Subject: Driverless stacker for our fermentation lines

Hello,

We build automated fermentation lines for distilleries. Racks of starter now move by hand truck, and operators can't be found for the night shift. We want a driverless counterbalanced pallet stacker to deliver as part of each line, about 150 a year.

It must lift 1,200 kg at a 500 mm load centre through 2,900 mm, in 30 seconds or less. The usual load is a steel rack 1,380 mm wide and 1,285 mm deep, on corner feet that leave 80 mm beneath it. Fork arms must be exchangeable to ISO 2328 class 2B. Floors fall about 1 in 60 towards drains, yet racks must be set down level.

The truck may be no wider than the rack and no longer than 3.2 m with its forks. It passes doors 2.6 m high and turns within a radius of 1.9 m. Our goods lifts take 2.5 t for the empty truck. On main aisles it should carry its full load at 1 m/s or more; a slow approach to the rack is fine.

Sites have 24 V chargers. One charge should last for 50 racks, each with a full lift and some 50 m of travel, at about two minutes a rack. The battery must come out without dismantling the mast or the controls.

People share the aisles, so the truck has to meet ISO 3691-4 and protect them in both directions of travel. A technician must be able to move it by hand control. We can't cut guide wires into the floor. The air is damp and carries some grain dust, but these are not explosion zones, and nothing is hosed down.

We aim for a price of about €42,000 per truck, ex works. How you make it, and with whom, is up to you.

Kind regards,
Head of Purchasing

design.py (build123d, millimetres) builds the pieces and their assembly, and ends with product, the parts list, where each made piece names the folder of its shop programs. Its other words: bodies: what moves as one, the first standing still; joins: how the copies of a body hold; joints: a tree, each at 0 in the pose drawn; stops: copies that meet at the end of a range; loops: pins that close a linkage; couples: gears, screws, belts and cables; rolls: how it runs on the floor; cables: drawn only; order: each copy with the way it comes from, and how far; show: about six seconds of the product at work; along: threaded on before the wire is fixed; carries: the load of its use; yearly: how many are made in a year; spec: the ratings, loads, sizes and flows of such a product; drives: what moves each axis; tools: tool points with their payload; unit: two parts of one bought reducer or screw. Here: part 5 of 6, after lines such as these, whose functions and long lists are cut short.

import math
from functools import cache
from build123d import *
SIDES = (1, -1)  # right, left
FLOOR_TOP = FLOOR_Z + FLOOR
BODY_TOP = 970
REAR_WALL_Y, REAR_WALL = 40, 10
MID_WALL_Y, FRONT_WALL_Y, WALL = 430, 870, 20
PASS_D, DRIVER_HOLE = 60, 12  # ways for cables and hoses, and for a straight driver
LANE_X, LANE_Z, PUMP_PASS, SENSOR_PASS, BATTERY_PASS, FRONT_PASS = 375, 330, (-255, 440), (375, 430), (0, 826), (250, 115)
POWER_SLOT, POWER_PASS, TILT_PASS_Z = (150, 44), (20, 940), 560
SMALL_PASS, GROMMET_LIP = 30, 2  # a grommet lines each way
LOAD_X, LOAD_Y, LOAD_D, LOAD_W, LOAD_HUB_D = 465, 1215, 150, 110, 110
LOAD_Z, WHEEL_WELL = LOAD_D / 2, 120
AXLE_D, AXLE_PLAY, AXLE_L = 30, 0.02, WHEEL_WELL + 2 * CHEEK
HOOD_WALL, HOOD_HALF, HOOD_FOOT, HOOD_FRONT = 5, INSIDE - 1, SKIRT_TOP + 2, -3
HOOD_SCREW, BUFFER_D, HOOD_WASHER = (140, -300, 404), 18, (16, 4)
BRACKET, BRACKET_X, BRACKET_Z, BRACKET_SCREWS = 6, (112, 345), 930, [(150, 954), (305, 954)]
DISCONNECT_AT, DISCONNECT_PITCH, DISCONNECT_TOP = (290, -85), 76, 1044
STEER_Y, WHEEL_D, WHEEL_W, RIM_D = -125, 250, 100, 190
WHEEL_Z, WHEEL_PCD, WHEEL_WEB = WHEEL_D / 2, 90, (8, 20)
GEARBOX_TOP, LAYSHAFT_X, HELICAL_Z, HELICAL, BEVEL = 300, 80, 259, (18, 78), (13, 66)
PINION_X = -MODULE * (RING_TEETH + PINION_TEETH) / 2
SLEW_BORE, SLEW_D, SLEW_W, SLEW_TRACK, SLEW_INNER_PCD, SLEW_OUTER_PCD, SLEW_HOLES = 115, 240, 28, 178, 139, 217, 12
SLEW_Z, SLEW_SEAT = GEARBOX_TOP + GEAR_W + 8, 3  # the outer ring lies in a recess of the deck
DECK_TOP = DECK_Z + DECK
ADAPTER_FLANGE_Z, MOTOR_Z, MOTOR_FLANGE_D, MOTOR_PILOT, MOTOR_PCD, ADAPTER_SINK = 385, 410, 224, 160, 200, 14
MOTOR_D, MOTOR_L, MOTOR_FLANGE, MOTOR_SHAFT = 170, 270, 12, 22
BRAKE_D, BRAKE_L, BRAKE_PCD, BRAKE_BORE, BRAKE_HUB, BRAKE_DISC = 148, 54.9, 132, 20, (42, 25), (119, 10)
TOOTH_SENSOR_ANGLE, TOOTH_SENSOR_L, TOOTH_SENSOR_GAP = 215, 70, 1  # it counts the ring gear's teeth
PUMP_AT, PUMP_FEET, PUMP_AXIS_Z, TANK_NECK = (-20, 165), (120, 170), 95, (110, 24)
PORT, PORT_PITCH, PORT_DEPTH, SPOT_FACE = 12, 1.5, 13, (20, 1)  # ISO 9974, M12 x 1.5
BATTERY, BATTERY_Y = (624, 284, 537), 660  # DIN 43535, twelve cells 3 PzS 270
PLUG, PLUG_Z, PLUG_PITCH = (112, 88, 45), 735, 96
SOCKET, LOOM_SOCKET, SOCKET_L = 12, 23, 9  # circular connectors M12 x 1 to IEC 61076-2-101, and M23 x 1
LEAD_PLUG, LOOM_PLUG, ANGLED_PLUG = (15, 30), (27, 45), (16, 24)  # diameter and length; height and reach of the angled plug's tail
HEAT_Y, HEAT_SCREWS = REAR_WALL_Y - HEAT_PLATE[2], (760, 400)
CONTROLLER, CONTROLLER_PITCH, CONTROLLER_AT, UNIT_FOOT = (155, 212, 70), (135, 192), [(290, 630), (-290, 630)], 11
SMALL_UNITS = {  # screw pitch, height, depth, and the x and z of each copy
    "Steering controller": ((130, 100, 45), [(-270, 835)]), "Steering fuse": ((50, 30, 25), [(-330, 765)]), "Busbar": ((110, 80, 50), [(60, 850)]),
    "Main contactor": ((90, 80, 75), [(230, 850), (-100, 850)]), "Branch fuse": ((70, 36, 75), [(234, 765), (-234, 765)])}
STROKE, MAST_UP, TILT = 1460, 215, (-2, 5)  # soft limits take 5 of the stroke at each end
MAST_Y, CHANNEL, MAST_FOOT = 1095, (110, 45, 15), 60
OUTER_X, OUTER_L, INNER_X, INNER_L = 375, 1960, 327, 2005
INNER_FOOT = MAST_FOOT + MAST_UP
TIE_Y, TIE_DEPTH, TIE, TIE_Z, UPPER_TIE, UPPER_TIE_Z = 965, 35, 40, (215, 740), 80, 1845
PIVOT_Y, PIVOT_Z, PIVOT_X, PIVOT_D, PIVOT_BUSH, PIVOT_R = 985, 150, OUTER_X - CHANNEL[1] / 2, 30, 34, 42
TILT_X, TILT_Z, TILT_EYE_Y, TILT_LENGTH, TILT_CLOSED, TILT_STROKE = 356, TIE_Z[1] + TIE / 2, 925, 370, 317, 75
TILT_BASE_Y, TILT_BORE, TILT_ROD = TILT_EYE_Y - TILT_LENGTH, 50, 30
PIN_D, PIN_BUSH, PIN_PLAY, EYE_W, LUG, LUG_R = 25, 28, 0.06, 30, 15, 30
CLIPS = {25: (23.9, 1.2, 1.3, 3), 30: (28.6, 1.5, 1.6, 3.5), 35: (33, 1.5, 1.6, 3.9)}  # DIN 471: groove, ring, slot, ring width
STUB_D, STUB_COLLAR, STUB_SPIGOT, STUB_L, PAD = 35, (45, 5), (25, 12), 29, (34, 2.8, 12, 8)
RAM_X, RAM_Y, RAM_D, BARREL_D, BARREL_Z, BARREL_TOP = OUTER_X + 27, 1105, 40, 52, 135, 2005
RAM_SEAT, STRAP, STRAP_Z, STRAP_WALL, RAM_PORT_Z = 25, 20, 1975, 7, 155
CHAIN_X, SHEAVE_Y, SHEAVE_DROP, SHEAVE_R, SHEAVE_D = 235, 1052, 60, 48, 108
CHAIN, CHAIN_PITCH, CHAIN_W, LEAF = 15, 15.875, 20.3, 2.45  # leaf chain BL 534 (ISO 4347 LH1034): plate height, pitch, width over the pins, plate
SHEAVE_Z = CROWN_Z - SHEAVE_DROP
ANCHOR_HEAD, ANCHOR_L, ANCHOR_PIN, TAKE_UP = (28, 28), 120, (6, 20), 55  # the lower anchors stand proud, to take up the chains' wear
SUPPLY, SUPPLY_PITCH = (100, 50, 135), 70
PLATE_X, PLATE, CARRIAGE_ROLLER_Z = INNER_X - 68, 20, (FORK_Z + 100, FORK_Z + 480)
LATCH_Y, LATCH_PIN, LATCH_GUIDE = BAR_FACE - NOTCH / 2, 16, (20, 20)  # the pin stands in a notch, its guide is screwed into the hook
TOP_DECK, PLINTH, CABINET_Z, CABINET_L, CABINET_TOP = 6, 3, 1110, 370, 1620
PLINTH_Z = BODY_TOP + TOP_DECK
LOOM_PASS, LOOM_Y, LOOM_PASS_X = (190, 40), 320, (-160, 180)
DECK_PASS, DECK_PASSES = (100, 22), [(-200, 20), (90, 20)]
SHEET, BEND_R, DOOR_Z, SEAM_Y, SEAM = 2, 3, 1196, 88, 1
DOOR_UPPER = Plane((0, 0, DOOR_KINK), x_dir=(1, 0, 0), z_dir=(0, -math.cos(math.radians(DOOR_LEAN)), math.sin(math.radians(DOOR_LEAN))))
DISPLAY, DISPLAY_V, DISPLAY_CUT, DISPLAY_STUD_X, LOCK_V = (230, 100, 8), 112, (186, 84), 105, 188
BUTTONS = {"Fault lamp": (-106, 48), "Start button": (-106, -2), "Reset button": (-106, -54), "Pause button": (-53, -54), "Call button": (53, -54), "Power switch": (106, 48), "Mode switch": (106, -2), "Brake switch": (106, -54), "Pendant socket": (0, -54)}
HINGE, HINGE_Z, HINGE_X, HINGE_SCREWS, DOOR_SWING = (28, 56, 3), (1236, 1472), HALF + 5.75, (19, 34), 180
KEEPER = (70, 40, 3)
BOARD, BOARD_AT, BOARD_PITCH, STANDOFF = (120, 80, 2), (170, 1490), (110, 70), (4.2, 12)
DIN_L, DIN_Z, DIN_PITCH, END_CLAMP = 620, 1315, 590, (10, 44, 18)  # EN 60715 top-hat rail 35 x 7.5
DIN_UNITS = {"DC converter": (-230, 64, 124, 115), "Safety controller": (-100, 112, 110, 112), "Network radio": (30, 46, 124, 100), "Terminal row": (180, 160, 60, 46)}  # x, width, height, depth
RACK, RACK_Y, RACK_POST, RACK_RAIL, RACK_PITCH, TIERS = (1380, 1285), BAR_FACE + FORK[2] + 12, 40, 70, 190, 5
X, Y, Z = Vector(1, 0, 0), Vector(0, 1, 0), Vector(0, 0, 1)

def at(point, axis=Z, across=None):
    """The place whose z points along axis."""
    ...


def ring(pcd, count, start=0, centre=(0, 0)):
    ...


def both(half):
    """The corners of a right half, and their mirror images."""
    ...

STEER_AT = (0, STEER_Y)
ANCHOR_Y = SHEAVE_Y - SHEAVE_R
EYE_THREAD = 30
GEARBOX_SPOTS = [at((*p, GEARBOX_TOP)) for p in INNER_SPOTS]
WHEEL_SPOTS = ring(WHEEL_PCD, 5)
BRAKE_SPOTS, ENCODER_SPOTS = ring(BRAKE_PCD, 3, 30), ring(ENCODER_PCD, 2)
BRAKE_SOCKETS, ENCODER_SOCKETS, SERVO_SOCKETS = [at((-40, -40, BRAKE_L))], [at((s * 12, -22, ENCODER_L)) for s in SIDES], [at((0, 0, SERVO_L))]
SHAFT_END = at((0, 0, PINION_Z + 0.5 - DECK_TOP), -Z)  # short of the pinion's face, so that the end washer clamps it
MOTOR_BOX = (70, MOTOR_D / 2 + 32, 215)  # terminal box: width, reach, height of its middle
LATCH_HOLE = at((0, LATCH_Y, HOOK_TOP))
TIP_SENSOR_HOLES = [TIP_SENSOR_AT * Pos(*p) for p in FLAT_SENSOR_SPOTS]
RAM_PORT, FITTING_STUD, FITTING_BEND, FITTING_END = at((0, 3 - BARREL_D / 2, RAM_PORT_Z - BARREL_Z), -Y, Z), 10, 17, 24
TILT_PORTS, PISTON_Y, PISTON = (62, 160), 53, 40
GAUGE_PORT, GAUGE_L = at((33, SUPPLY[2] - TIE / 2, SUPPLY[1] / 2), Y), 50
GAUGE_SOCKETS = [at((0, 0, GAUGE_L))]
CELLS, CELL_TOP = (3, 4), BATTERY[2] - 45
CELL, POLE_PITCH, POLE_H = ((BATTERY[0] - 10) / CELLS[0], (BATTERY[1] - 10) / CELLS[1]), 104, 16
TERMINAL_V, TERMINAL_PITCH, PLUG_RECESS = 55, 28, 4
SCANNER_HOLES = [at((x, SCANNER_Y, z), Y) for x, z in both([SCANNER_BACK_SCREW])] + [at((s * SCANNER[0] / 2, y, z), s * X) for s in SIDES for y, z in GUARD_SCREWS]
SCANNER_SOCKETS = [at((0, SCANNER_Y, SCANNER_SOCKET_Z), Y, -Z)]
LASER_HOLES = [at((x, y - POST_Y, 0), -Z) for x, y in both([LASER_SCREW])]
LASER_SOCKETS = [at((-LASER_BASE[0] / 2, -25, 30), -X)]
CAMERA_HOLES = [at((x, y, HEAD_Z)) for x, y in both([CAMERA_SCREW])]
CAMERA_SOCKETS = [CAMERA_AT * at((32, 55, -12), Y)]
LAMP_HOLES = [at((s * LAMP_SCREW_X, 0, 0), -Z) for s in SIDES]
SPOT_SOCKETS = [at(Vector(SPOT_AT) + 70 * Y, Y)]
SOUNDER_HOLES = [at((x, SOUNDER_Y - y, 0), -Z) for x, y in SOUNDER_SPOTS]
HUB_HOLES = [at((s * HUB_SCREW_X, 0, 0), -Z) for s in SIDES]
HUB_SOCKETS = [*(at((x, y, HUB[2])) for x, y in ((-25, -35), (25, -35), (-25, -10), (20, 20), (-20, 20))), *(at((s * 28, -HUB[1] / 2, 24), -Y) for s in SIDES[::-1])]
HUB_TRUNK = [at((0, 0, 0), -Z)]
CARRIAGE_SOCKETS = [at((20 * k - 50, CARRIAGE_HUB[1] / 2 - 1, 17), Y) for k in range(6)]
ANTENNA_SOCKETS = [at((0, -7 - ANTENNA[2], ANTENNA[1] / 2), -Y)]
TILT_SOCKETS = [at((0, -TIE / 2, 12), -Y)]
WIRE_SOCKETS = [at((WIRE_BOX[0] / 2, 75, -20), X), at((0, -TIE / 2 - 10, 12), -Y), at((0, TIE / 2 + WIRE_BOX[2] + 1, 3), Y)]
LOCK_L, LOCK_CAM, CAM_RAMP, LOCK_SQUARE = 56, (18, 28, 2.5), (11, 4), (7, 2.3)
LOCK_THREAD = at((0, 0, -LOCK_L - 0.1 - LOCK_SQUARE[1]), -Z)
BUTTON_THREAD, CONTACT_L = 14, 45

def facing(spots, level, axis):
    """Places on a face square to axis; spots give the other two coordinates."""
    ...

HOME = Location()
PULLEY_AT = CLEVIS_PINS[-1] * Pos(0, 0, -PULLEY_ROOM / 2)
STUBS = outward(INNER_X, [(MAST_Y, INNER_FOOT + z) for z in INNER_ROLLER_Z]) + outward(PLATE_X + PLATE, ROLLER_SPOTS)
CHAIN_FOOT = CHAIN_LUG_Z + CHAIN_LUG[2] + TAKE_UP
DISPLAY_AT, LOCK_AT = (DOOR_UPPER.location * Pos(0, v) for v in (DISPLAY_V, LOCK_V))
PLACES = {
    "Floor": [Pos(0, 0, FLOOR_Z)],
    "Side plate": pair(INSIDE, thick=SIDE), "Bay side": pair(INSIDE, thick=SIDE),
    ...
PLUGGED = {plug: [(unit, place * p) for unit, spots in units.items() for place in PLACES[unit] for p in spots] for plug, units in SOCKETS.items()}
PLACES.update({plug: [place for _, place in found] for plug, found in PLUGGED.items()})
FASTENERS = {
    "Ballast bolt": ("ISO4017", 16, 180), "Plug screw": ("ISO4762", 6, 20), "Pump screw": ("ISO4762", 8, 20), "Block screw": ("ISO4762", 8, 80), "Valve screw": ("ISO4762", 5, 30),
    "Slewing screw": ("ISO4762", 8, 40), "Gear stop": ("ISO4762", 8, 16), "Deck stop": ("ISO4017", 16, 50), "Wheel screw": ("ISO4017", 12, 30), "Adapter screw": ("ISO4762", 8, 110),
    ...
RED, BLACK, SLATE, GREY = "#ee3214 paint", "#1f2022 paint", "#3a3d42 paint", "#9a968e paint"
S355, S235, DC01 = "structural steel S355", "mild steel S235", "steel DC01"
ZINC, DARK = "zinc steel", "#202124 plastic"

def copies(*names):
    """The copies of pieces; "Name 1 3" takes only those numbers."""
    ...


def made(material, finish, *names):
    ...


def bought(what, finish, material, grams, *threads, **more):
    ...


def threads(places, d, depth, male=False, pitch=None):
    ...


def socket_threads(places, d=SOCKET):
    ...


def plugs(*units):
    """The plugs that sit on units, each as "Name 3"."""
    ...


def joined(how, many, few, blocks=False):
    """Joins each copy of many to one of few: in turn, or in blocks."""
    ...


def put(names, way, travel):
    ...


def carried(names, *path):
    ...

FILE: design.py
def axial(name, travel=0, sense=1):
    """Puts copies on along their own axes, those that share a direction in one step."""
    piece, steps = name.rstrip("0123456789 "), {}
    for copy in copies(name):
        axis = PLACES[piece][int(copy.rpartition("-")[2]) - 1].z_axis.direction * sense
        steps.setdefault(tuple(round(v, 6) + 0 for v in axis), []).append(copy)
    return [{"put": names, "from": way, "travel": travel or (*FASTENERS[piece], 25)[2] + 3} for way, names in steps.items()]


def plug_in(*units):
    return [step for name in plugs(*units) for step in axial(name, SOCKET_L + 3)]


def handed(name, travel, sense=1):
    """Puts the right copies on from the right, and the left ones from the left."""
    names = copies(name)
    return [{"put": names[k::2], "from": X * s * sense, "travel": travel} for k, s in enumerate(SIDES)]


def one_by_one(name, way, travel):
    return [{"put": [copy], "from": way, "travel": travel} for copy in copies(name)]


def group(name, *steps):
    return [{"group": name, "steps": sum(steps, [])}]


def first(names):
    return [{"put": copies(*names.split(" + "))}]


def load_wheel(k):
    s, inner, outer = SIDES[k - 1], 2 * k - 1, 2 * k
    return [*group(f"load wheel {k}", first(f"Wheel hub {k} + Load tyre {k}"), put(f"Bearing inner ring {inner} + Bearing outer ring {inner}", -s * X, 25), put(f"Bearing spacer {k}", s * X, 100),
                   put(f"Bearing inner ring {outer} + Bearing outer ring {outer}", s * X, 25), put(f"Wheel spacer {inner}", -s * X, 10), put(f"Wheel spacer {outer}", s * X, 10)),
            *put(f"@load wheel {k}", Z, LOAD_D), *put(f"Wheel axle {k}", s * X, AXLE_L + 5)]


def rollers(start):
    """Four rollers, the first two on the right."""
    numbers = " ".join(str(start + k) for k in range(4))
    pairs = [step for k in range(4) for step in put(f"Roller race {start + k} + Mast roller {start + k}", SIDES[k // 2] * X, 30)]
    return [*pairs, *axial(f"Roller circlip {numbers}", 8), *axial(f"Pad shim {numbers}", 5), *axial(f"Roller pad {numbers}", 12)]


def anchor(k):
    """A chain's end is pinned to its anchor on the bench."""
    nut = axial(f"Anchor nut {k + 6}", ANCHOR_L, -1) if k > 2 else []
    return [*group(f"anchor {k}", first(f"Chain anchor {k}"), axial(f"Chain end {k}", 20), axial(f"Anchor pin {k}", 40), axial(f"Split pin {k}", 20), nut), *put(f"@anchor {k}", Z, ANCHOR_L + 5)]


def hinge(name, parent, moves, point, axis, **more):
    return {"name": name, "type": "hinge", "on": parent, "moves": moves, "at": point, "axis": axis, **more}


def slide(name, parent, moves, point, axis, travel):
    return {"name": name, "type": "slide", "on": parent, "moves": moves, "at": point, "axis": axis, "range": travel}


HANDS = list(zip((1, 2), SIDES, ("right", "left")))
LIFT = [-MAST_UP, STROKE - MAST_UP]
TILT_OUT = TILT_LENGTH - TILT_CLOSED
WORKING, RELIEF, PORT_RELIEF = 140, 150, 175  # bar; lifting the rated load takes 131 at the pressure sensor and 143 at the pump
RAM_PUSH = 2 * math.pi * RAM_D ** 2 / 4 / 10  # newtons a bar, of both rams
TILT_PULL = 2 * math.pi * (TILT_BORE ** 2 - TILT_ROD ** 2) / 4 / 10 * (TILT_Z - PIVOT_Z) / 1000  # newton metres a bar, of both cylinders
GEARBOX, MOTOR = "helical-bevel wheel gearbox 22:1, 1,500 kg wheel load, taper roller bearings, oil-filled", "AC traction motor 24 V 2.5 kW, 2,600 rpm, 9.2 N m, class H"
SERVO_UNIT, BRAKE = "servo 24 V 400 W, 1.27 N m, with planetary gearbox 50:1 and absolute encoder", "spring-applied brake 32 N m, 24 V 40 W, bore 20, 148 x 54.9"
SLEWING, BALL_BEARING = "sealed crossed roller slewing bearing 115 x 240 x 28, outer ring tapped, static 135 kN", "ball bearing 6306-2RS, 30 x 72 x 19"
RAM_UNIT, TILT_UNIT = "single-acting lift cylinder, ram 40, stroke 1460, 200 bar", "double-acting tilt cylinder, bore 50, rod 30, stroke 75, eyes 25, 250 bar, with a hose-burst valve in its rod port"
POWER_UNIT, BATTERY_UNIT = "hydraulic power unit 24 V 3 kW, 8.5 l/min, with filter, check valve and relief valve 150 bar", "lead traction battery 24 V 270 Ah, 3 PzS, in its steel tray"
SCANNER_UNIT, LASER = "safety laser scanner 270 degrees, 24 V 8 W, two safety outputs", "navigation laser scanner 360 degrees, 24 V 10 W"
DRIVE_WHEEL, HINGE_UNIT, LOCK = "polyurethane drive wheel 250 x 100, five holes", "stainless surface hinge 56 x 56", "cam lock 19 x 56 with cam 28"
LOAD_WHEEL = "heavy-duty load wheel 150 x 110, polyurethane tread cast on a steel centre, seats for two 6306 bearings, 1,700 kg"
MAST_ROLLER = "sealed mast guide roller bearing 35 x 79.6, inner ring 20 and outer ring 27 wide, static 40 kN"
DISCONNECT, DISPLAY_UNIT, SPOT = "battery disconnect switch 400 A with mushroom knob", "text display with keys, 24 V 4 W", "blue warning spot lamp 24 V 6 W"
BUTTON_FINISH = {"Fault lamp": "#f03a14 plastic", "Start button": "#19d060 plastic", "Reset button": "#1d48b0 plastic", "Pause button": "#e0b020 plastic", "Call button": "white plastic",
                 "Power switch": "#b01820 plastic", "Mode switch": "chrome", "Brake switch": "chrome", "Pendant socket": DARK}
BUTTON_KIND = {"lamp": "pilot lamp 22 mm, 24 V", "button": "industrial push button 22 mm, lit 24 V", "switch": "selector switch 22 mm", "socket": "circular panel socket 22 mm, 12 poles, with its plug"}
NECK, STUD = threads([HOME], 22, BUTTON_THREAD, True), threads([HOME], PORT, FITTING_STUD, True, PORT_PITCH)

PIECES = {
    **made(S355, RED, "Floor", "Side plate", "Bay side", "Rear wall", "Mid wall", "Front wall", "Jamb", "Ledge", "Battery stop", "Trim lug", "Axle plate", "Outer cheek", "Inner cheek", "Wheel nose", "Pivot lug", "Cylinder lug", "Drive deck", "Deck gusset"),
    **made(S235, RED, "Skirt", "Hatch"),
    **made(S355, BLACK, "Outer upright", "Mast tie", "Upper tie", "Mast lug", "Tilt lug", "Ram seat", "Ram strap", "Sensor flag", "Inner upright", "Crossmember", "Inner tie", "Sheave lug", "Roller stub", "Carriage bar", "Lower bar", "Roller plate", "Chain lug"),
    **made(S235, BLACK, "Ballast slab", "Pump tray", "Bay lid", "Hold-down", "Arm foot", "Arm channel", "Arm side", "Arm end", "Arm post", "Head plate", "Hood bracket", "Scanner bracket", "Fork scanner bracket"),
    **made(S235, SLATE, "Bay rail", "Top deck", "Plinth wall", "Plinth front", "Plinth post", "Plinth cap", "Hood rest"),
    **made(S235, GREY, "Bumper"),
    **made(DC01, RED, "Cabinet shell", "Cabinet tray", "Door frame", "Lock keeper"), **made(S235, RED, "Weld boss"), "Wire boss": {"folder": "weld_boss", "material": S235, "finish": BLACK},
    **made(DC01, SLATE, "Door", "Door top", "Door rim", "Hinge cheek", "Door cheek"),
    **made("alloy steel 42CrMo4", ZINC, "Wheel axle", "Pivot pin", "Clevis pin", "Pulley pin", "Chain anchor"),
    **made("alloy steel 42CrMo4", "blackened steel", "Ring gear", "Pinion", "Sheave"),
    **made(S355, ZINC, "Motor adapter", "Wheel spacer", "Bearing spacer"),
    **made("acetal (POM)", "white plastic", "Roller pad"), **made("acetal (POM)", DARK, "Lead pulley"),
    **made("aluminium 6061-T6", "aluminium", "Valve block", "Heat plate"),
    **made("stainless steel 304", "stainless steel", "Button panel"),
    **made(S235, ZINC, "Mounting plate", "Cable rail"),
    **made("ABS", "#34363a plastic", "Hood"), **made("ABS", "#4a4b4c plastic", "Hood insert"), **made("ABS", "#ee3214 plastic", "Right trim", "Left trim"),
    **made("PA12", "#2b3138 plastic", "Scanner guard"),
    **made("FR4", "green", "Driver board"),

    **{name: {"bought": f"{size[0]} M{size[1]}" + (f"x{size[2]}" if len(size) > 2 else "")} for name, size in FASTENERS.items()},
    "Hinge nut": {"bought": "CLINCH M5"}, "Spot nut": {"bought": "CLINCH M6"}, "Standoff": {"bought": f"STANDOFF M3x{STANDOFF[1]}"},
    "Shaft key": bought("parallel key DIN 6885 A 6 x 6 x 25", "steel", "steel", 7),
    "Eye bolt": bought("eye bolt DIN580 M20, 1200 kg", BLACK, "steel", 419, threads([HOME], 20, EYE_THREAD, True)),  # for the mast alone
    "Anchor pin": bought("hardened clevis pin ISO2341 B 6 x 28, 1.6 mm cross hole", ZINC, "steel", 7.5), "Split pin": bought("opened split pin ISO1234 1.6 x 12, in 6 mm pin", ZINC, "steel", 0.2, set=True),
    "Chain end": bought("inner end link of a leaf chain BL 534, lacing 3 x 4, 48.9 kN at break", "blackened steel", "steel", 32),
    "Fork": bought("forged fork arm ISO 2330, hooks ISO 2328 class 2B, 100 x 40 x 1070, 1,000 kg at 500, with a tip pocket and a lead groove", BLACK, "steel", 47500,
                   threads([LATCH_HOLE], LATCH_GUIDE[0], LATCH_GUIDE[1] + 2), threads(TIP_SENSOR_HOLES, 4, 10)),
    "End washer": bought("hardened shaft end washer 6.6 x 25 x 3", ZINC, "steel", 11),
    "Pad shim": bought("shim 12 x 34 x 1, from a set of 0.5 to 2", "steel", "steel", 6),
    "Pivot shim": bought("shim ring 30 x 42 x 1, steel, DIN 988", "steel", "steel", 5), "Clevis shim": bought("shim ring 25 x 35 x 1, steel, DIN 988", "steel", "steel", 4),
    **{name: bought(f"rubber grommet for a {hole} hole in {wall} plate", "black rubber", "rubber EPDM", grams) for name, hole, wall, grams in (
        ("Wall grommet", PASS_D, WALL, 22), ("Rear grommet", PASS_D, REAR_WALL, 14), ("Small grommet", SMALL_PASS, WALL, 8))},
    **{name: bought(f"rubber edge strip for {wall} plate, closed to a ring {hole[0]} x {hole[1]}", "black rubber", "rubber EPDM", grams) for name, hole, wall, grams in (
        ("Slot grommet", POWER_SLOT, REAR_WALL, 20), ("Deck grommet", DECK_PASS, TOP_DECK, 10), ("Loom grommet", LOOM_PASS, TOP_DECK, 19), ("Tray grommet", LOOM_PASS, SHEET, 13))},
    **{name: bought(f"shaft circlip DIN 471 {d} x {CLIPS[d][1]}, groove {CLIPS[d][0]} x {CLIPS[d][2]}", "blackened spring steel", "spring steel", 3) for name, d in (("Pivot circlip", PIVOT_D), ("Clevis circlip", PIN_D), ("Roller circlip", STUB_D))},
    "Pivot bush": bought("wrapped composite bush 30 x 34 x 25", "bronze", "bronze", 38), "Sheave bush": bought("wrapped composite bush 25 x 28 x 30", "bronze", "bronze", 28),
    "Roller race": bought(MAST_ROLLER, "ground steel", "bearing steel", 190), "Mast roller": bought(MAST_ROLLER, "ground steel", "bearing steel", 540),
    "Bearing inner ring": bought(BALL_BEARING, "ground steel", "bearing steel", 140), "Bearing outer ring": bought(BALL_BEARING, "ground steel", "bearing steel", 210),
    "Wheel hub": bought(LOAD_WHEEL, ZINC, "steel", 5300), "Load tyre": bought(LOAD_WHEEL, "#a39a8c rubber", "polyurethane", 1100),
    "Drive rim": bought(DRIVE_WHEEL, BLACK, "cast iron", 7000), "Drive tyre": bought(DRIVE_WHEEL, "#b98a3c rubber", "polyurethane", 2500),
    "Slewing outer ring": bought(SLEWING, "ground steel", "bearing steel", 3970, threads(facing(ring(SLEW_OUTER_PCD, SLEW_HOLES, 15), SLEW_W, Z), 8, SLEW_W)),
    "Slewing inner ring": bought(SLEWING, "ground steel", "bearing steel", 2830),
    "Gearbox housing": bought(GEARBOX, SLATE, "cast iron", 14000, threads(GEARBOX_SPOTS, 8, 18)),
    "Gearbox input": bought(GEARBOX, "steel", "steel", 650), "Gearbox layshaft": bought(GEARBOX, "steel", "steel", 2100),
    "Gearbox output": bought(GEARBOX, "steel", "steel", 4800, threads(facing(WHEEL_SPOTS, WHEEL_WEB[1], -Z), 12, 22)),
    "Traction stator": bought(MOTOR, SLATE, "steel", 19000, threads(facing(BRAKE_SPOTS, MOTOR_L, Z), 6, 16)), "Traction rotor": bought(MOTOR, "steel", "steel", 9000),
    "Brake body": bought(BRAKE, ZINC, "steel", 3785, threads(facing(ENCODER_SPOTS, BRAKE_L, Z), 4, 10), socket_threads(BRAKE_SOCKETS)), "Brake disc": bought(BRAKE, "black", "steel", 415),
    "Traction encoder": bought("magnetic safety shaft encoder 64 pulses, two separate outputs, 24 V 1 W", DARK, "PA6", 140, socket_threads(ENCODER_SOCKETS)),
    "Steering sensor": bought("two-channel gear tooth sensor M12 x 1, 24 V 1 W", "stainless steel", "stainless steel", 40, threads([Pos(0, 0, TOOTH_SENSOR_L)], SOCKET, TOOTH_SENSOR_L, True, 1)),
    "Sensor nut": bought("lock nut M12 x 1", ZINC, "steel", 3, threads([Pos(0, 0, 4)], SOCKET, 4, pitch=1)),
    "Steering servo": bought(SERVO_UNIT, BLACK, "aluminium", 3600, socket_threads(SERVO_SOCKETS, LOOM_SOCKET)), "Steering shaft": bought(SERVO_UNIT, "steel", "steel", 600, threads([SHAFT_END], 6, 16)),
    "Ram barrel": bought(RAM_UNIT, SLATE, "steel", 10500, threads([Pos(0, 0, -RAM_SEAT + 5)], 16, 25, True), threads([RAM_PORT], PORT, PORT_DEPTH, pitch=PORT_PITCH)),
    "Ram rod": bought(RAM_UNIT, "chrome", "steel", 18600, threads([HOME], 16, 28)),
    "Tilt barrel": bought(TILT_UNIT, BLACK, "steel", 3160), "Tilt rod": bought(TILT_UNIT, "chrome", "steel", 2160),
    "Power unit": bought(POWER_UNIT, BLACK, "steel", 20500), "Oil tank": bought("oil tank 8 l, filled, with breather and a band clip on its neck", "white plastic", "HDPE", 7500),
    "Hose fitting": bought("straight hose fitting M12 x 1.5, 315 bar", ZINC, "steel", 40, STUD), "Hose elbow": bought("swivel hose elbow M12 x 1.5, 315 bar", ZINC, "steel", 70, STUD),
    "Hose tee": bought("swivel hose tee M12 x 1.5, 315 bar", ZINC, "steel", 90, STUD), "Burst valve": bought("hose-burst valve in a swivel elbow M12 x 1.5, 315 bar", ZINC, "steel", 75, STUD),
    "Port plug": bought("port plug M12 x 1.5 with captive seal, 400 bar", ZINC, "steel", 14, STUD),
    "Lift valve": bought("proportional lift and lowering seat valve ISO 4401-03, leak-free, with current amplifiers on board, CAN, 24 V 30 W", "#28508c paint", "cast iron", 2000),
    "Tilt valve": bought("4/3 solenoid valve ISO 4401-03, A and B open to tank in the middle, 24 V 30 W", "#28508c paint", "cast iron", 2000),
    "Counterbalance valve": bought("double counterbalance sandwich valve ISO 4401-03, leak-free, relieving at 175 bar, pilot ratio 4.5", ZINC, "steel", 1400),
    "Supply block": bought("lowering brake valve 10 l/min, with two outlets and a gauge port M12 x 1.5", ZINC, "steel", 3000, threads([GAUGE_PORT], PORT, PORT_DEPTH, pitch=PORT_PITCH)),
    "Pressure sensor": bought("two-channel pressure sensor 250 bar, safety CAN, 24 V 1 W", "stainless steel", "stainless steel", 120, STUD, socket_threads(GAUGE_SOCKETS)),
    "Battery tray": bought(BATTERY_UNIT, BLACK, "steel", 33000), "Battery cells": bought(BATTERY_UNIT, "grey plastic", "PP", 202000),
    "Battery plug": bought("keyed battery plug and socket 350 A, 24 V", DARK, "PA6", 650), "Charging socket": bought("keyed charging socket 80 A, 24 V, with a flap and a pilot contact", DARK, "PA6", 250),
    "Motor controller": bought("AC motor controller 24 V 350 A, CAN, with precharge", DARK, "aluminium", 2800),
    "Steering controller": bought("steering servo driver 24 V 40 A, CAN", DARK, "aluminium", 700),
    "Main fuse": bought("fuse holder with fuse 325 A", DARK, "PA6", 250), "Branch fuse": bought("fuse holder with fuse 200 A", DARK, "PA6", 140), "Steering fuse": bought("fuse holder with fuse 40 A", DARK, "PA6", 45),
    "Busbar": bought("covered plus and minus busbars 400 A, with fuses 80 A and 15 A", DARK, "PA6", 400),
    "Main contactor": bought("contactor 400 A with mirror contact, coil 24 V 15 W", DARK, "PA6", 1300),
    "Disconnect switch": bought(DISCONNECT, DARK, "PA6", 480, threads([Pos(0, 0, DISCONNECT_TOP - BRACKET_Z - BRACKET + 10)], 8, 10, True)),
    "Disconnect knob": bought("mushroom knob M8 for the disconnect switch", "#d8202a plastic", "PA6", 25, threads([at((0, 0, 0), -Z)], 8, 11)),
    "Hood buffer": bought("rubber buffer 18 x 26, M6 stud and M6 thread", "black rubber", "rubber", 20, threads([HOME], 6, 10, True), threads([Pos(0, 0, HOOD_SCREW[2] - HOOD_WALL - DECK_TOP)], 6, 12)),
    "Insert sleeve": bought("flanged sleeve for M6, 8 long", ZINC, "steel", 1), "Trim sleeve": bought("flanged sleeve for M8, 6 long", ZINC, "steel", 2),
    "Hood washer": bought("rubber washer 6 x 16 x 4", "black rubber", "rubber", 1),
    "Scanner": bought(SCANNER_UNIT, "#e8c818 plastic", "aluminium", 1000, threads(SCANNER_HOLES, 5, 10), socket_threads(SCANNER_SOCKETS)), "Scanner window": bought(SCANNER_UNIT, "#0c0c10 plastic", "PC", 200),
    "Safety edge": bought("rubber safety edge with a two-channel contact strip, 24 V", "#a8a296 rubber", "rubber EPDM", 1900),
    "Laser base": bought(LASER, "#1f5aa0 paint", "aluminium", 550, threads(LASER_HOLES, 5, 10), socket_threads(LASER_SOCKETS)), "Laser head": bought(LASER, "#a8141e plastic", "acrylic", 250),
    "Obstacle sensor": bought("3D obstacle camera 24 V 10 W on its 25 degree foot", DARK, "aluminium", 800, threads(CAMERA_HOLES, 5, 10), socket_threads(CAMERA_SOCKETS)),
    "Red lamp": bought("red flashing LED lamp 24 V 5 W", "#e0141e plastic", "PC", 180, threads(LAMP_HOLES, 5, 10)),
    "Sounder": bought("voice sounder 24 V 5 W", DARK, "ABS", 250, threads(SOUNDER_HOLES, 5, 10)),
    "Spot lamp": bought(SPOT, BLACK, "aluminium", 450, socket_threads(SPOT_SOCKETS)), "Spot lens": bought(SPOT, "#3a3af0 plastic", "PC", 60),
    "Sensor hub": bought("sensor distributor, 7 sockets M12 and a trunk socket M23, 24 V", DARK, "PA6", 300, threads(HUB_HOLES, 5, 10), socket_threads(HUB_SOCKETS), socket_threads(HUB_TRUNK, LOOM_SOCKET)),
    "Carriage hub": bought("sensor distributor, 6 sockets M12, 24 V", DARK, "PA6", 220, socket_threads(CARRIAGE_SOCKETS)),

    "Tip sensor": bought("flat photoelectric fork tip sensor, range 400, 24 V 1 W, with its lead", DARK, "ABS", 15), "Chain switch": bought("flat inductive slack-chain switch, range 6, 24 V 1 W, with its lead", DARK, "PA6", 15),
    "Load sensor": bought("photoelectric load-present sensor 24 V 1 W, with its lead", DARK, "ABS", 60),
    **{name: bought(what, finish, "PA6", grams, threads([at((0, 0, 0), -Z)], d, SOCKET_L + 1, pitch=1)) for name, what, finish, grams, d in (
        ("Lead plug", "keyed plug M12, straight", DARK, 12, SOCKET), ("Angled plug", "keyed plug M12, angled", DARK, 14, SOCKET),
        ("Loom plug", "keyed plug M23, 30 A", DARK, 60, LOOM_SOCKET), ("Antenna plug", "coaxial plug with its boot", "white plastic", 12, SOCKET))},
    "Radio antenna": bought("wireless network antenna 2.4 and 5 GHz", "#c4c4c8 plastic", "ASA", 180, socket_threads(ANTENNA_SOCKETS)),
    "Tilt sensor": bought("inclinometer 10 degrees, CAN, 24 V 1 W", DARK, "PA6", 90, socket_threads(TILT_SOCKETS)),
    "Wire encoder": bought("draw-wire encoder 2 m, CAN, 24 V 2 W", "aluminium", "aluminium", 600, socket_threads(WIRE_SOCKETS)),
    "Carriage sensor": bought("photoelectric sensor 24 V 1 W", DARK, "ABS", 40),
    "Fork latch": bought("fork latch pin 16 with lever, guide M20, class 2", ZINC, "steel", 230, threads([HOME], *LATCH_GUIDE, True)),
    "Pendant": bought("hand pendant with enabling switch and a magnet back, 24 V", "#e0b020 plastic", "ABS", 450),
    "Vehicle controller": bought("vehicle navigation controller 24 V 30 W, CAN and Ethernet", "aluminium", "aluminium", 1500),
    "DIN rail": bought("top-hat rail EN 60715 35 x 7.5 x 620", ZINC, "steel", 210),
    "DC converter": bought("isolated DC converter 24 V to 24 V 480 W, remote on, rail clip", "aluminium", "aluminium", 1100), "Safety controller": bought("safety controller with speed monitor, 24 V 10 W, four relay outputs 8 A, rail clip", "#e8c818 plastic", "PC", 500),
    "Network radio": bought("wireless client with Ethernet switch 24 V 8 W, rail clip", "#28508c paint", "aluminium", 550), "Terminal row": bought("fused terminal blocks 30 ways, rail clip", "grey plastic", "PA6", 350),
    "End clamp": bought("end clamp for top-hat rail, with its screw", "grey plastic", "PA6", 9),
    "Stop button": bought("emergency stop button 22 mm, 40 mm head, twist release", "#e0281e plastic", "PA6", 28, NECK),
    "Stop contacts": bought("fixing ring with contact block 2 NC, for a 22 mm stop button", "grey plastic", "PA6", 32, threads([at((0, 0, 0), -Z)], 22, BUTTON_THREAD)),
    "Contact block": bought("fixing ring with contact block, for a 22 mm panel unit", "grey plastic", "PA6", 25, threads([at((0, 0, 0), -Z)], 22, BUTTON_THREAD)),
    **{name: bought(BUTTON_KIND[name.split()[1]], finish, "PA6", 20, NECK) for name, finish in BUTTON_FINISH.items()},
    "Loom gland": bought("cable gland M22 x 1.5", DARK, "PA6", 14, NECK), "Gland nut": bought("gland nut M22 x 1.5", DARK, "PA6", 3, threads([Pos(0, 0, 4)], 22, 4)),
    "Fixed leaf": bought(HINGE_UNIT, "stainless steel", "stainless steel", 55), "Door leaf": bought(HINGE_UNIT, "stainless steel", "stainless steel", 40),
    "Lock barrel": bought(LOCK, "brass", "zinc", 45, threads([HOME], 19, LOCK_L, True)), "Lock plug": bought(LOCK, "brass", "brass", 35, threads([LOCK_THREAD], 5, 13)),
    "Lock nut": bought("lock nut M19 x 1", ZINC, "steel", 5, threads([Pos(0, 0, 4)], 19, 4)), "Lock cam": bought("cam 28 with a square hole and a ramp, for a cam lock", ZINC, "steel", 14),
    "Display": bought(DISPLAY_UNIT, DARK, "ABS", 420, threads(facing(both([(DISPLAY_STUD_X, 0)]), 0, Z), 4, 12, True)), "Display window": bought(DISPLAY_UNIT, "#a2a868 plastic", "PC", 10),
    "Status screen": bought("status screen with CAN inputs and outputs, 24 V 2 W, adhesive gasket", "#77747a plastic", "ABS", 110),
    **{name: bought("flexible red LED light strip 24 V 4 W, self-adhesive", "#ff1e10 plastic", "PC", 70) for name in ("Right light strip", "Left light strip")},
    "Door gasket": bought("self-adhesive foam gasket 10 x 8, closed to a ring", "black rubber", "foam", 30),
    "Door terminals": bought("terminal block 16 ways on an adhesive foot", "grey plastic", "PA6", 60),
    "Rack": bought("steel starter rack", "#8f9092 paint", "steel", 120000, prop=True), "Starter blocks": bought("tier of starter blocks", "#d6b48a paint", "pressed grain", 100000, prop=True),
}

DOOR_FITTINGS = ["Door", "Door top", "Door rim", "Door gasket", "Hinge cheek", "Door cheek", "Door leaf", "Hinge screw 5 6 7 8", "Hinge nut 5 6 7 8", "Lock barrel", "Lock nut", "Display", "Display window", "Button panel", "Panel screw", "Panel nut",
                 *BUTTONS, "Contact block", "Status screen", "Right light strip", "Left light strip", "Door terminals"]
ROLLER_SET = ["Roller stub", "Roller race", "Roller circlip", "Pad shim", "Roller pad"]
BODIES = {
    "chassis": copies("Floor"),
    "drive unit": copies("Slewing inner ring", "Ring gear", "Gear stop", "Gearbox housing", "Motor adapter", "Adapter screw", "Traction stator", "Motor screw", "Brake body", "Brake screw", "Traction encoder", "Encoder screw",
                         *plugs("Brake body", "Traction encoder")),
    "drive wheel": copies("Gearbox output", "Drive rim", "Drive tyre", "Wheel screw"),
    "layshaft": copies("Gearbox layshaft"),
    "traction rotor": copies("Traction rotor", "Shaft key 1 3", "Gearbox input", "Brake disc"),
    "pinion": copies("Steering shaft", "Shaft key 2", "Pinion", "End washer", "Pinion screw"),
    **{f"{hand} load wheel": copies(f"Wheel hub {k}", f"Load tyre {k}", f"Bearing outer ring {2 * k - 1} {2 * k}") for k, _, hand in HANDS},
    "outer mast": copies("Outer upright", "Mast tie", "Upper tie", "Mast lug", "Tilt lug", "Ram seat", "Ram strap", "Strap screw", "Ear screw", "Sensor flag", "Pivot bush", "Clevis pin 3 4", "Clevis shim 3 4", "Clevis circlip 3 4", "Ram barrel", "Ram nut", "Burst valve",
                         "Chain anchor 1 2", "Chain end 1 2", "Anchor pin 1 2", "Split pin 1 2", "Anchor nut 1 2 3 4", "Supply block", "Supply screw", "Pressure sensor", "Wire encoder", "Tilt sensor", "Wire screw", "Cable rail", "Cable rail screw", "Radio antenna", "Antenna screw",
                         "Eye bolt", "Carriage sensor", "Sensor screw", "Arm foot", "Arm channel", "Arm side", "Arm end", "Arm post", "Head plate", "Arm screw", "Laser base", "Laser head", "Obstacle sensor", "Red lamp",
                         "Sounder", "Spot lamp", "Spot lens", "Spot screw", "Spot nut", "Sensor hub", "Head screw", "Lamp screw", "Clip screw",
                         *plugs("Laser base", "Obstacle sensor", "Spot lamp", "Sensor hub", "Wire encoder", "Tilt sensor", "Pressure sensor", "Radio antenna")),
    "inner mast": copies("Inner upright", "Crossmember", "Inner tie", "Wire boss", "Boss screw", "Sheave lug", "Clevis pin 5", "Pulley pin", "Clevis shim 5 6", "Clevis circlip 5 6", "Ram rod", "Ram screw", *(f"{n} 1 2 3 4" for n in ROLLER_SET)),
    "carriage": copies("Carriage bar", "Lower bar", "Roller plate", "Chain lug", "Chain anchor 3 4", "Chain end 3 4", "Anchor pin 3 4", "Split pin 3 4", "Anchor nut 5 6 7 8 9 10", "Fork", "Fork latch", "Rack", "Starter blocks",
                       "Fork stop", "Tip sensor", "Chain switch", "Switch screw", "Load sensor", "Load sensor screw", "Carriage hub", "Hub screw", *plugs("Carriage hub"), *(f"{n} 5 6 7 8" for n in ROLLER_SET)),
    **{f"mast roller {k}": copies(f"Mast roller {k}") for k in range(1, len(STUBS) + 1)},
    "lead pulley": copies("Lead pulley"),
    **{f"{hand} sheave": copies(f"Sheave {k}", f"Sheave bush {k}") for k, _, hand in HANDS},
    **{f"{hand} tilt {part}": copies(f"Tilt {part} {k}") for k, _, hand in HANDS for part in ("barrel", "rod")},
    "door": copies(*DOOR_FITTINGS),
    "lock": copies("Lock plug", "Lock cam", "Cam screw"),
}

WELDS = [  # MAG fillet welds; TIG on the cabinet
    ("Rear wall", "Floor"), ("Mid wall", "Floor"), ("Front wall", "Floor"), ("Side plate", "Floor"), ("Side plate", "Rear wall"), ("Side plate", "Bay side"),
    ("Bay side", "Floor"), ("Bay side", "Mid wall"), ("Bay side", "Front wall"), ("Bay side", "Axle plate"),
    ("Jamb 1 2", "Rear wall"), ("Jamb 3 4", "Mid wall"), ("Ledge 1 2", "Side plate"), ("Ledge 3", "Mid wall"), ("Ledge 4 5 6 7", "Floor"), ("Trim lug", "Side plate"), ("Axle plate", "Front wall"),
    ("Battery stop 1 2", "Mid wall"), ("Battery stop 3 4", "Front wall"),
    ("Outer cheek", "Axle plate"), ("Inner cheek", "Axle plate"), ("Wheel nose", "Outer cheek"), ("Wheel nose", "Inner cheek"), ("Pivot lug", "Axle plate"), ("Cylinder lug", "Mid wall"),
    ("Drive deck", "Rear wall"), ("Side plate", "Drive deck"), ("Deck gusset", "Drive deck"), ("Deck gusset", "Rear wall"), ("Side plate", "Skirt"), ("Weld boss 5 6", "Bay side 1"), ("Weld boss 7 8", "Bay side 2"),
    ("Outer upright", "Mast tie 1"), ("Outer upright", "Mast tie 2"), ("Outer upright", "Upper tie"), ("Mast lug", "Outer upright"), ("Tilt lug", "Mast tie 2"), ("Ram seat", "Outer upright"),
    ("Wire boss", "Inner tie"), ("Sensor flag", "Outer upright 1"), ("Inner upright", "Crossmember"), ("Inner upright", "Inner tie"), ("Sheave lug", "Crossmember"),
    ("Roller stub 1 2", "Inner upright 1"), ("Roller stub 3 4", "Inner upright 2"), ("Roller stub 5 6", "Roller plate 1"), ("Roller stub 7 8", "Roller plate 2"),
    ("Roller plate", "Carriage bar"), ("Roller plate", "Lower bar"), ("Chain lug", "Roller plate"),
    ("Arm side", "Arm channel"), ("Arm foot", "Arm channel"), ("Arm foot", "Arm side"), ("Arm end", "Arm channel"), ("Arm post", "Arm channel"), ("Head plate", "Arm post"),
    ("Plinth wall", "Top deck"), ("Plinth front", "Plinth wall"), ("Plinth post", "Top deck"), ("Hood rest", "Plinth wall"), ("Cabinet shell", "Cabinet tray"), ("Weld boss 1 2 3 4", "Cabinet tray"), ("Lock keeper", "Cabinet shell"),
    ("Plinth cap", "Plinth wall"), ("Door frame", "Cabinet shell"), ("Hinge cheek", "Door"), ("Door cheek", "Door"), ("Door top", "Door"), ("Hinge cheek", "Door rim"), ("Door cheek", "Door rim"), ("Door top", "Door rim")]
GROMMETS = [("Wall grommet 1 2 3 6 7", "Mid wall"), ("Wall grommet 4 5", "Front wall"), ("Rear grommet", "Rear wall"), ("Small grommet 1", "Mid wall"), ("Small grommet 2", "Drive deck"),
            ("Small grommet 3", "Front wall"), ("Slot grommet", "Rear wall"), ("Deck grommet", "Top deck"), ("Loom grommet", "Top deck"), ("Tray grommet", "Cabinet tray")]
JOINS = [
    *(j for a, b in WELDS for j in joined("weld", a, b)),
    *joined("press", "Bearing outer ring", "Wheel hub", True), *joined("press", "Pivot bush", "Mast lug"), *joined("press", "Sheave bush", "Sheave"),
    *joined("press", "Roller pad", "Roller stub"), *joined("press", "Standoff", "Mounting plate"), *joined("press", "Spot nut", "Arm side"),
    *joined("press", "Shaft key 1 3", "Traction rotor"), *joined("press", "Shaft key 2", "Steering shaft"), *joined("press", "Hinge nut 1 2 3 4", "Cabinet shell"), *joined("press", "Hinge nut 5 6 7 8", "Hinge cheek"),
    *joined("snap", "Pivot circlip", "Pivot pin"), *joined("snap", "Clevis circlip 1 2 3 4 5", "Clevis pin"), *joined("snap", "Clevis circlip 6", "Pulley pin"), *joined("snap", "Roller circlip", "Roller stub"),
    *(j for name in (*DIN_UNITS, "End clamp") for j in joined("clamp", name, "DIN rail")),
    *joined("clamp", "Oil tank", "Power unit"),  # the band clip is drawn as part of the tank's neck
    *(j for name, wall in GROMMETS for j in joined("snap", name, wall)),
    *joined("glue", "Safety edge", "Bumper"),  # it is clipped into a rail that is bonded on
    *joined("glue", "Door gasket", "Door rim"), *joined("glue", "Hood insert", "Hood"), *joined("glue", "Status screen", "Button panel"),
    *(j for name in ("Right light strip", "Left light strip", "Door terminals") for j in joined("glue", name, "Door")),
    *joined("magnet", "Pendant", "Bay lid"), *joined("rests", "Battery tray", "Floor"), *joined("rests", "Starter blocks", "Rack"), *(["Rack-1", fork, "rests"] for fork in copies("Fork")),
]

ORDER = [
    # the chassis is welded and painted
    *first("Floor"), *put("Ledge 4 5 6 7", Z, 30), *put("Rear wall + Mid wall + Front wall", Z, 30), *put("Jamb 1 2 + Cylinder lug + Ledge 3 + Battery stop 1 2", Y, 20),
    *put("Jamb 3 4 + Drive deck + Battery stop 3 4", -Y, 30), *put("Deck gusset", -Y, 330),
    *(step for k, s, hand in HANDS for step in group(f"{hand} side", first(f"Side plate {k}"), put(f"Ledge {k} + Trim lug {k}", -s * X, 20)) + put(f"@{hand} side", s * X, 60)),
    *handed("Bay side", 30), *put("Skirt", -Y, 450), *put("Axle plate", Y, 200), *handed("Outer cheek", 30), *put("Inner cheek", Y, 20), *put("Wheel nose", Y, 20), *put("Pivot lug", Z, 20), *axial("Weld boss 5 6 7 8", 10),
    *axial("Wall grommet", 25), *axial("Rear grommet", 15), *axial("Small grommet", 25), *axial("Slot grommet", 15),
    # ballast and hydraulics
    *one_by_one("Ballast slab", Z, BODY_TOP),
    *group("pump tray", first("Pump tray"), put("Power unit", Z, 20), axial("Pump screw"), put("Oil tank", X, 30), put("Valve block", Z, 20), axial("Block screw"),
           *(axial(name, 15) for name in ("Port plug", "Hose fitting", "Hose elbow", "Hose tee")), put("Lift valve + Counterbalance valve", Z, 20), put("Tilt valve", Z, 20), axial("Valve screw"), axial("Stack screw")),
    *put("@pump tray", Z, BODY_TOP), *axial("Ballast bolt"),
    *put("Main fuse", -Y, 20), *axial("Fuse screw", 450), *carried("Battery plug", 80 * Y, 400 * Z), *put("Charging socket", Y, 20), *axial("Plug screw", 480),
    # drive and steering
    *put("Slewing outer ring + Slewing inner ring", -Z, 360), *axial("Slewing screw"),
    *group("gearbox", first("Gearbox housing + Gearbox input + Gearbox layshaft + Gearbox output"), put("Drive rim + Drive tyre", -X, 130), axial("Wheel screw"), put("Ring gear", Z, 60), axial("Gear stop")),
    *put("@gearbox", -Z, 360), *axial("Deck stop"), *put("Motor adapter", Z, 40), *axial("Adapter screw"),
    *group("traction motor", first("Traction stator + Traction rotor"), put("Shaft key 1 3", X, 10), put("Brake body + Brake disc", Z, 80), axial("Brake screw"), put("Traction encoder", Z, 30), axial("Encoder screw")),
    *put("@traction motor", Z, 100), *axial("Motor screw"),
    *group("steering servo", first("Steering servo + Steering shaft"), put("Shaft key 2", -X, 10), put("Pinion", -Z, 50), axial("End washer", 10), axial("Pinion screw")), *put("@steering servo", Z, 90), *axial("Servo screw"),
    *axial("Steering sensor", 60), *axial("Sensor nut", 25), *plug_in("Brake body", "Traction encoder", "Steering servo", "Steering sensor"),
    *load_wheel(1), *load_wheel(2), *axial("Axle screw", 35),
    *group("fork scanner", first("Fork scanner bracket"), put("Scanner 2 + Scanner window 2", Y, 20), axial("Scanner screw 3 4"), axial("Angled plug 2", 15)), *put("@fork scanner", Y, 60), *axial("Foot screw 3 4"),
    # the mast is built on its own; each weldment is welded, reamed and painted before its rollers, bushes and bought parts go on
    *group("carriage", first("Roller plate"), axial("Roller stub 5 6 7 8", 20), handed("Chain lug", 20, -1), put("Carriage bar + Lower bar", Y, 20), rollers(5),
           anchor(3), anchor(4), axial("Anchor nut 5 7", ANCHOR_L), axial("Anchor nut 6 8", ANCHOR_L),
           axial("Chain switch", 12), axial("Switch screw 5 6 7 8"), put("Carriage hub + Load sensor", -Y, 40), axial("Hub screw"), axial("Load sensor screw"), plug_in("Carriage hub")),
    *group("inner mast", first("Inner upright"), axial("Roller stub 1 2 3 4", 20), put("Inner tie", -Y, 20), axial("Wire boss", 10), axial("Boss screw"), put("Crossmember", Z, 20), put("Sheave lug", -Z, 20), rollers(1),
           *(group(f"{hand} sheave", first(f"Sheave {k}"), axial(f"Sheave bush {k}", 35)) + put(f"@{hand} sheave", -Z, 100) for k, _, hand in HANDS),
           put("Lead pulley", -Z, 100), axial("Clevis pin 5", 75, -1), axial("Pulley pin", 90, -1), axial("Clevis shim 5 6", 8), axial("Clevis circlip 5 6", 7), put("@carriage", -Z, 700)),
    *group("sensor arm", first("Arm channel"), put("Arm post", Z, 150), group("arm side", first("Arm side"), axial("Spot nut", 8)), put("@arm side", -X, 20), put("Arm foot", Y, 20), put("Arm end", -Y, 20), put("Head plate", Z, 20),
           put("Red lamp", -Y, 20), put("Sounder", -Z, 20), axial("Lamp screw", 350), put("Laser base + Laser head", Z, 20), axial("Head screw 1 2", 350), group("hub", first("Sensor hub"), plug_in("Sensor hub")), put("@hub", Z, 180),
           put("Spot lamp + Spot lens", -X, 20), axial("Spot screw"), put("Obstacle sensor", -Y, 120), axial("Head screw 3 4 5 6"), axial("Clip screw"), plug_in("Laser base", "Obstacle sensor", "Spot lamp")),
    *group("mast", first("Outer upright"), put("Mast tie + Upper tie + Mast lug", -Y, 20), put("Tilt lug", -Y, 20), handed("Ram seat", 20), put("Sensor flag", Y, 20), axial("Pivot bush", 30),
           put("Ram barrel + Ram rod", Z, 50), axial("Ram nut"), handed("Ram strap", 70), axial("Strap screw"), axial("Ear screw"), axial("Burst valve", 15), anchor(1), anchor(2), axial("Anchor nut 1 3", 50), axial("Anchor nut 2 4", 50),
           put("@inner mast", Z, OUTER_L), axial("Ram screw"), axial("Eye bolt", 35), put("Supply block + Cable rail + Radio antenna + Tilt sensor", -Y, 20), put("Wire encoder", -Y, 70), put("Carriage sensor", X, 20),
           axial("Supply screw"), axial("Wire screw"), axial("Cable rail screw"), axial("Antenna screw"), axial("Sensor screw"), put("@sensor arm", -Y, 20), axial("Arm screw"),
           axial("Pressure sensor", 15), plug_in("Wire encoder", "Tilt sensor", "Pressure sensor", "Radio antenna")),
    *put("@mast", Z, 1000), *axial("Pivot pin", 80, -1), *axial("Pivot shim", 20), *axial("Pivot circlip", 7),
    *put("Tilt barrel + Tilt rod", Z, 300), *axial("Clevis pin 1 2 3 4", 75, -1), *axial("Clevis shim 1 2 3 4", 8), *axial("Clevis circlip 1 2 3 4", 7),
    # power
    *group("heat plate", first("Heat plate"), put("Motor controller + " + " + ".join(SMALL_UNITS), -Y, 20), axial("Controller screw")), *put("@heat plate", Z, 520), *axial("Heat plate screw"),
    *put("Hood bracket", -Y, 20), *axial("Bracket screw"), *put("Disconnect switch", Z, 20), *axial("Disconnect screw"),
    # the cabinet is wired on the bench
    *group("plinth", first("Top deck"), put("Plinth post", Z, 20), put("Plinth wall", Z, 140), put("Plinth front", Y, 20), put("Plinth cap", Z, 20), put("Hood rest", -Y, 20), axial("Deck grommet", 12), axial("Loom grommet", 12)),
    *put("@plinth", Z, 40), *axial("Deck screw"), *put("Bay rail", Z, 150), *axial("Rail screw"),
    *group("cabinet", first("Cabinet tray"), put("Weld boss 1 2 3 4", -Y, 20), put("Door frame", Z, 100), put("Cabinet shell", Z, 540), put("Lock keeper", -Z, 20), axial("Stop button", 20), axial("Loom gland", 20), axial("Tray grommet", 10, -1),
           *(carried(f"Stop contacts {k}", -50 * s * X, -CABINET_L * Y) for k, s, _ in HANDS), carried("Gland nut", -20 * Y, 100 * Z, -CABINET_L * Y), carried("Hinge nut 1 2 3 4", -50 * X, 30 * Z, -150 * Y)),
    *put("@cabinet", Z, 20), *carried("Cabinet screw 1 2", 150 * Z, -40 * X, -400 * Y), *carried("Cabinet screw 3 4", 150 * Z, 40 * X, -400 * Y),
    *group("mounting plate", first("Mounting plate"), put("Standoff", Y, 15), put("Vehicle controller + DIN rail + Driver board", -Y, 20), axial("Computer screw"), axial("DIN screw"), axial("Board screw"),
           put(" + ".join(DIN_UNITS), -Y, 20), axial("End clamp", 20)),
    *carried("@mounting plate", -20 * Y, 8 * Z, -400 * Y), *axial("Mounting screw"),
    *group("door", first("Door"), put("Door rim", Y, 90), put("Door top", Z, 20), put("Hinge cheek", X, 20), put("Door cheek", -X, 20), put("Door gasket", Y, 10),
           put("Button panel + Right light strip + Left light strip", -Y, 20), axial("Panel screw"),
           put("Display + Display window", DOOR_UPPER.z_dir, 45), axial("Panel nut", 15), put("Status screen + " + " + ".join(BUTTONS), -Y, 30), axial("Contact block", 20), axial("Door terminals", 20),
           put("Lock barrel + Lock plug", DOOR_UPPER.z_dir, LOCK_L + 10), axial("Lock nut", LOCK_L + 4), axial("Lock cam", 5, -1), axial("Cam screw"), axial("Hinge nut 5 6 7 8", 10), put("Fixed leaf + Door leaf", X, 20), axial("Hinge screw 5 6 7 8")),
    *carried("@door", KEEPER[0] * X, -150 * Y), *axial("Hinge screw 1 2 3 4"),
    # the battery goes in and out, and the hood on and off, with all else in place
    *put("Battery tray + Battery cells", Z, BODY_TOP), *carried("Hold-down", 100 * Z, 20 * Y, 400 * Z), *axial("Hold-down screw"), *carried("Bay lid", 3 * Z, 55 * Y, 200 * Z), *axial("Lid screw"), *put("Pendant", Z, 20),
    *put("Right trim", X, 20), *put("Left trim", -X, 20), *axial("Trim sleeve", 15), *axial("Trim screw"),
    *group("scanner", first("Scanner bracket"), put("Scanner 1 + Scanner window 1", -Y, 120), axial("Scanner screw 1 2"), axial("Angled plug 1", 15), put("Scanner guard", -Y, 130), axial("Guard screw")), *put("@scanner", -Y, 150), *axial("Foot screw 1 2"),
    *axial("Hood buffer", 15), *group("hood", first("Hood"), axial("Hood insert", 25)), *carried("@hood", 62 * Z, -3.5 * Y, 38 * Z, -6.5 * Y, 96 * Z, -400 * Y),
    *axial("Insert sleeve", 25), *axial("Insert screw"), *axial("Hood washer", 10), *axial("Hood screw"), *axial("Disconnect knob", 15),
    *put("Bumper", -Y, 600), *axial("Bumper screw"), *put("Safety edge", -Y, 650), *handed("Hatch", 20), *axial("Hatch screw"),
    *(step for k, s, hand in HANDS for step in group(f"{hand} fork", first(f"Fork {k}"), axial(f"Tip sensor {k}", 20), axial(f"Switch screw {2 * k - 1} {2 * k}")) + put(f"@{hand} fork", s * X, 180)),
    *axial("Fork latch", 50), *axial("Fork stop"),
    *group("load", first("Rack"), put("Starter blocks", X, RACK[0])), *put("@load", Z, 30),
]

JOINTS = [
    hinge("steering", "chassis", "drive unit", (*STEER_AT, SLEW_Z), Z, range=[-90, 90]),
    hinge("steering pinion", "chassis", "pinion", (PINION_X, STEER_Y, DECK_TOP), Z),
    hinge("traction", "drive unit", "drive wheel", (*STEER_AT, WHEEL_Z), X),
    hinge("layshaft", "drive unit", "layshaft", (LAYSHAFT_X, STEER_Y, HELICAL_Z), Z),
    hinge("traction rotor", "drive unit", "traction rotor", (*STEER_AT, MOTOR_Z), Z),
    *(hinge(f"{hand} load wheel", "chassis", f"{hand} load wheel", (s * LOAD_X, LOAD_Y, LOAD_Z), X) for _, s, hand in HANDS),
    hinge("tilt", "chassis", "outer mast", (0, PIVOT_Y, PIVOT_Z), X, range=TILT),
    *(hinge(f"{hand} tilt swing", "chassis", f"{hand} tilt barrel", (s * TILT_X, TILT_BASE_Y, TILT_Z), X, range=[-1.4, 0.3]) for _, s, hand in HANDS),
    *(slide(f"{hand} tilt stroke", f"{hand} tilt barrel", f"{hand} tilt rod", (s * TILT_X, TILT_EYE_Y, TILT_Z), Y, [-TILT_OUT, TILT_STROKE - TILT_OUT]) for _, s, hand in HANDS),
    slide("lift", "outer mast", "inner mast", (0, MAST_Y, INNER_FOOT), Z, LIFT),
    slide("carriage", "inner mast", "carriage", (0, MAST_Y, CARRIAGE_ROLLER_Z[0]), Z, LIFT),
    *(hinge(f"{hand} sheave", "inner mast", f"{hand} sheave", (s * CHAIN_X, SHEAVE_Y, SHEAVE_Z), X) for _, s, hand in HANDS),
    hinge("lead pulley", "inner mast", "lead pulley", PULLEY_AT.position, X),
    *(hinge(f"mast roller {k}", "inner mast" if k <= 4 else "carriage", f"mast roller {k}", place.position, X) for k, place in enumerate(STUBS, 1)),
    hinge("lock", "door", "lock", LOCK_AT.position, DOOR_UPPER.z_dir, range=[0, 90], holds_by=["Lock plug-1", "Lock barrel-1"]),  # by its wafers, which aren't drawn
    hinge("door", "chassis", "door", (HINGE_X, SEAM_Y, HINGE_Z[0]), Z, range=[0, DOOR_SWING], after={"lock": 90}, holds_by="hand"),
]

CABLE_BEND, HOSE_BEND = 3.4, {12: 75, 14: 90}  # diameters; radii of EN 857 hoses DN6 and DN8
MAIN, FEED = 15, 11.5  # 70 and 35 mm2
PLUS, MINUS, PHASE, SIGNAL, HOSE = "#c0281e rubber", "black rubber", "#e07818 rubber", "#5a5c60 rubber", "black rubber"


def cable(d, finish, *way):
    """A run through corners (x, y, z), or (x, y, z, radius). It passes to the body that is named, across the corner that follows the name."""
    owners, corners, body = [], [], "chassis"
    for item in way:
        if isinstance(item, str):
            body = item
        else:
            owners.append(body)
            corners.append(tuple(item))
    points = [Vector(c[:3]) for c in corners]
    ways = [(b - a).normalized() for a, b in zip(points, points[1:])]
    through = [[owners[0], points[0], ways[0]]]
    for k, (a, b) in enumerate(zip(ways, ways[1:]), 1):
        reach = (*corners[k], CABLE_BEND * d)[3] * math.tan(math.radians(a.get_angle(b)) / 2)
        through += [[owners[k - 1], points[k] - a * reach, a], [owners[k], points[k] + b * reach, b]]
    through.append([owners[-1], points[-1], ways[-1]])
    return {"d": d, "finish": finish, "through": [p for p, before in zip(through, [None, *through]) if not before or (p[1] - before[1]).length > 1]}


def hose(d, *way):
    return cable(d, HOSE, *(item if isinstance(item, str) else (*item, HOSE_BEND[d])[:4] for item in way))


def slung(near, far):
    """Two clamped runs as one cable, which hangs free from the end of the first to the start of the second."""
    return {**near, "through": near["through"] + far["through"]}


def lane(side, k, *ys):
    """Points on one of six places in the passes beside the battery."""
    x, z = ring(PASS_D - 26, 6)[k]
    return [(side * (LANE_X + x), y, LANE_Z + z) for y in ys]


def outlet(name, k, way=0):
    """The mouth of a hose fitting."""
    return (PLACES[name][k] * (Pos(way * FITTING_END, 0, FITTING_BEND) if way else Pos(0, 0, FITTING_END))).position


def tail(unit, k=0, out=0):
    """Where the lead leaves a unit's k-th plug, or a point further along it."""
    plug, place = [(plug, place) for plug, found in PLUGGED.items() for name, place in found if name == unit][k]
    reach = {"Angled plug": Pos(ANGLED_PLUG[1] + out, 0, ANGLED_PLUG[0]), "Loom plug": Pos(0, 0, LOOM_PLUG[1] + out)}
    return (place * reach.get(plug, Pos(0, 0, LEAD_PLUG[1] + out))).position


def to_unit(name, x, *way, y=LOOM_Y):
    """The last stretch of a lead, up through the cabinet's floor to a unit on the rail."""
    return [*way, (x, y, tuple(way[-1])[2]), (x, y, DIN_Z - DIN_UNITS[name][2] / 2)]


def over_sheave(x):
    return [["inner mast", (x, ANCHOR_Y, SHEAVE_Z), Z], ["inner mast", (x, SHEAVE_Y, SHEAVE_Z + SHEAVE_R), Y], ["inner mast", (x, FALL_Y, SHEAVE_Z), -Z]]


def lift_chain(side):
    """A leaf chain BL 534, 48.9 kN at break, between its two end links; it is drawn as a round cable."""
    x, link = side * CHAIN_X, ANCHOR_PIN[1] + CHAIN_PITCH + CHAIN / 2
    return {"d": CHAIN, "finish": "blackened steel", "through": [["outer mast", (x, ANCHOR_Y, UPPER_TIE_Z + UPPER_TIE + link), Z], *over_sheave(x), ["carriage", (x, FALL_Y, CHAIN_FOOT + link), -Z]]}


FALL_Y, PULLEY_X = SHEAVE_Y + SHEAVE_R, PULLEY_AT.position.X
LUG_Y, LUG_Z, CONTROLLER_X = HEAT_Y - CONTROLLER[2] + 6, CONTROLLER_AT[0][1] - TERMINAL_V, CONTROLLER_AT[0][0]
PLUG_FACE, PLUG_LEVEL = HEAT_Y - CONTROLLER[2], CONTROLLER_AT[0][1] + TERMINAL_V
POLE_AT = (CELL[0] + POLE_PITCH / 2, BATTERY_Y - 1.5 * CELL[1], FLOOR_TOP + CELL_TOP + POLE_H)
PLUG_Y, PLUG_TOP, PUMP_FACE = MID_WALL_Y + WALL + 32, PLUG_Z + PLUG[1] / 2 - 1, PUMP_AT[1] + 70
PLINTH_RUN, REAR_ROW, FRONT_ROW = PLINTH_Z + 60, LOOM_Y - 12, LOOM_Y + 12
SWITCHGEAR_TOP, SWITCHGEAR_FOOT, FUSE_LEVEL, BATTERY_RUN, SLOT_LEVEL = 889, 811, 765, 829, POWER_PASS[1]
PHASES = (-1, 0, 1)


def lug(side, k, end=1):
    """The top or the foot of a controller's k-th stud, counted outward from the middle one."""
    return side * (CONTROLLER_X + k * TERMINAL_PITCH), LUG_Y, LUG_Z + end * 9


def traction_phase(k):
    """A torsion-rated core. It arches freely, some 450 long, from a clamp by its controller to one on the steering axis."""
    x = lug(1, k)[0]
    return slung(cable(FEED, PHASE, (x, PLUG_FACE, LUG_Z), (x, STEER_Y, LUG_Z), (x + 30, STEER_Y, 640), (x + 30, STEER_Y, 680 + 12 * k)),
                 cable(FEED, PHASE, "drive unit", (-14 * k, STEER_Y, 824 + 6 * k), (-14 * k, STEER_Y, 788), (-16 * k, STEER_Y + 100, 745), (-16 * k, STEER_Y + 100, MOTOR_Z + MOTOR_BOX[2] + 30)))


def steered_lead(unit, k, *way):
    """A lead that hangs free from the end of its way to a plug on the drive unit."""
    return slung(cable(5, SIGNAL, *way), cable(5, SIGNAL, "drive unit", tail(unit, k, 20), tail(unit, k)))


def tilt_hose(side, hand, port):
    mouth, y = outlet("Hose tee", port, side), TILT_BASE_Y + TILT_PORTS[port]
    x, z = side * (TILT_X + (9 if port else -9)), TILT_PASS_Z + (-11 if port else 11)
    across = [(170, mouth.Y, mouth.Z), (x, mouth.Y, 400)] if port and side < 0 else [(x, mouth.Y, mouth.Z)]
    return hose(12, mouth, *across, (x, min(mouth.Y, 340), z), (x, MID_WALL_Y + WALL + 30, z), f"{hand} tilt barrel", (side * TILT_X, y, z), (side * TILT_X, y, TILT_Z - 40))


HOSES = [  # 250 bar; the crimped ends aren't drawn, nor the clips that carry hoses and leads
    *(hose(12, (x, PUMP_FACE, (mouth := outlet("Hose fitting", k)).Z), (x, mouth.Y, mouth.Z), mouth) for k, x in enumerate((-32, -32, -8, -8))),  # pressure and tank, to each valve block
    hose(14, mouth := outlet("Hose elbow", 0, -1), (lane(-1, 5, 0)[0][0], mouth.Y, mouth.Z), *lane(-1, 5, 410, 935), "outer mast", (-200, 935, 500, 200), (0, 935, 500), (0, 935, TIE_Z[0] + SUPPLY[2])),
    *(hose(12, "outer mast", (s * SUPPLY[0] / 2, 928, 280), (s * 365, 928, 280), (s * RAM_X, (mouth := outlet("Burst valve", k - 1, 1)).Y, 280), mouth) for k, s, _ in HANDS),
    *(tilt_hose(s, hand, port) for _, s, hand in HANDS for port in (0, 1)),
]
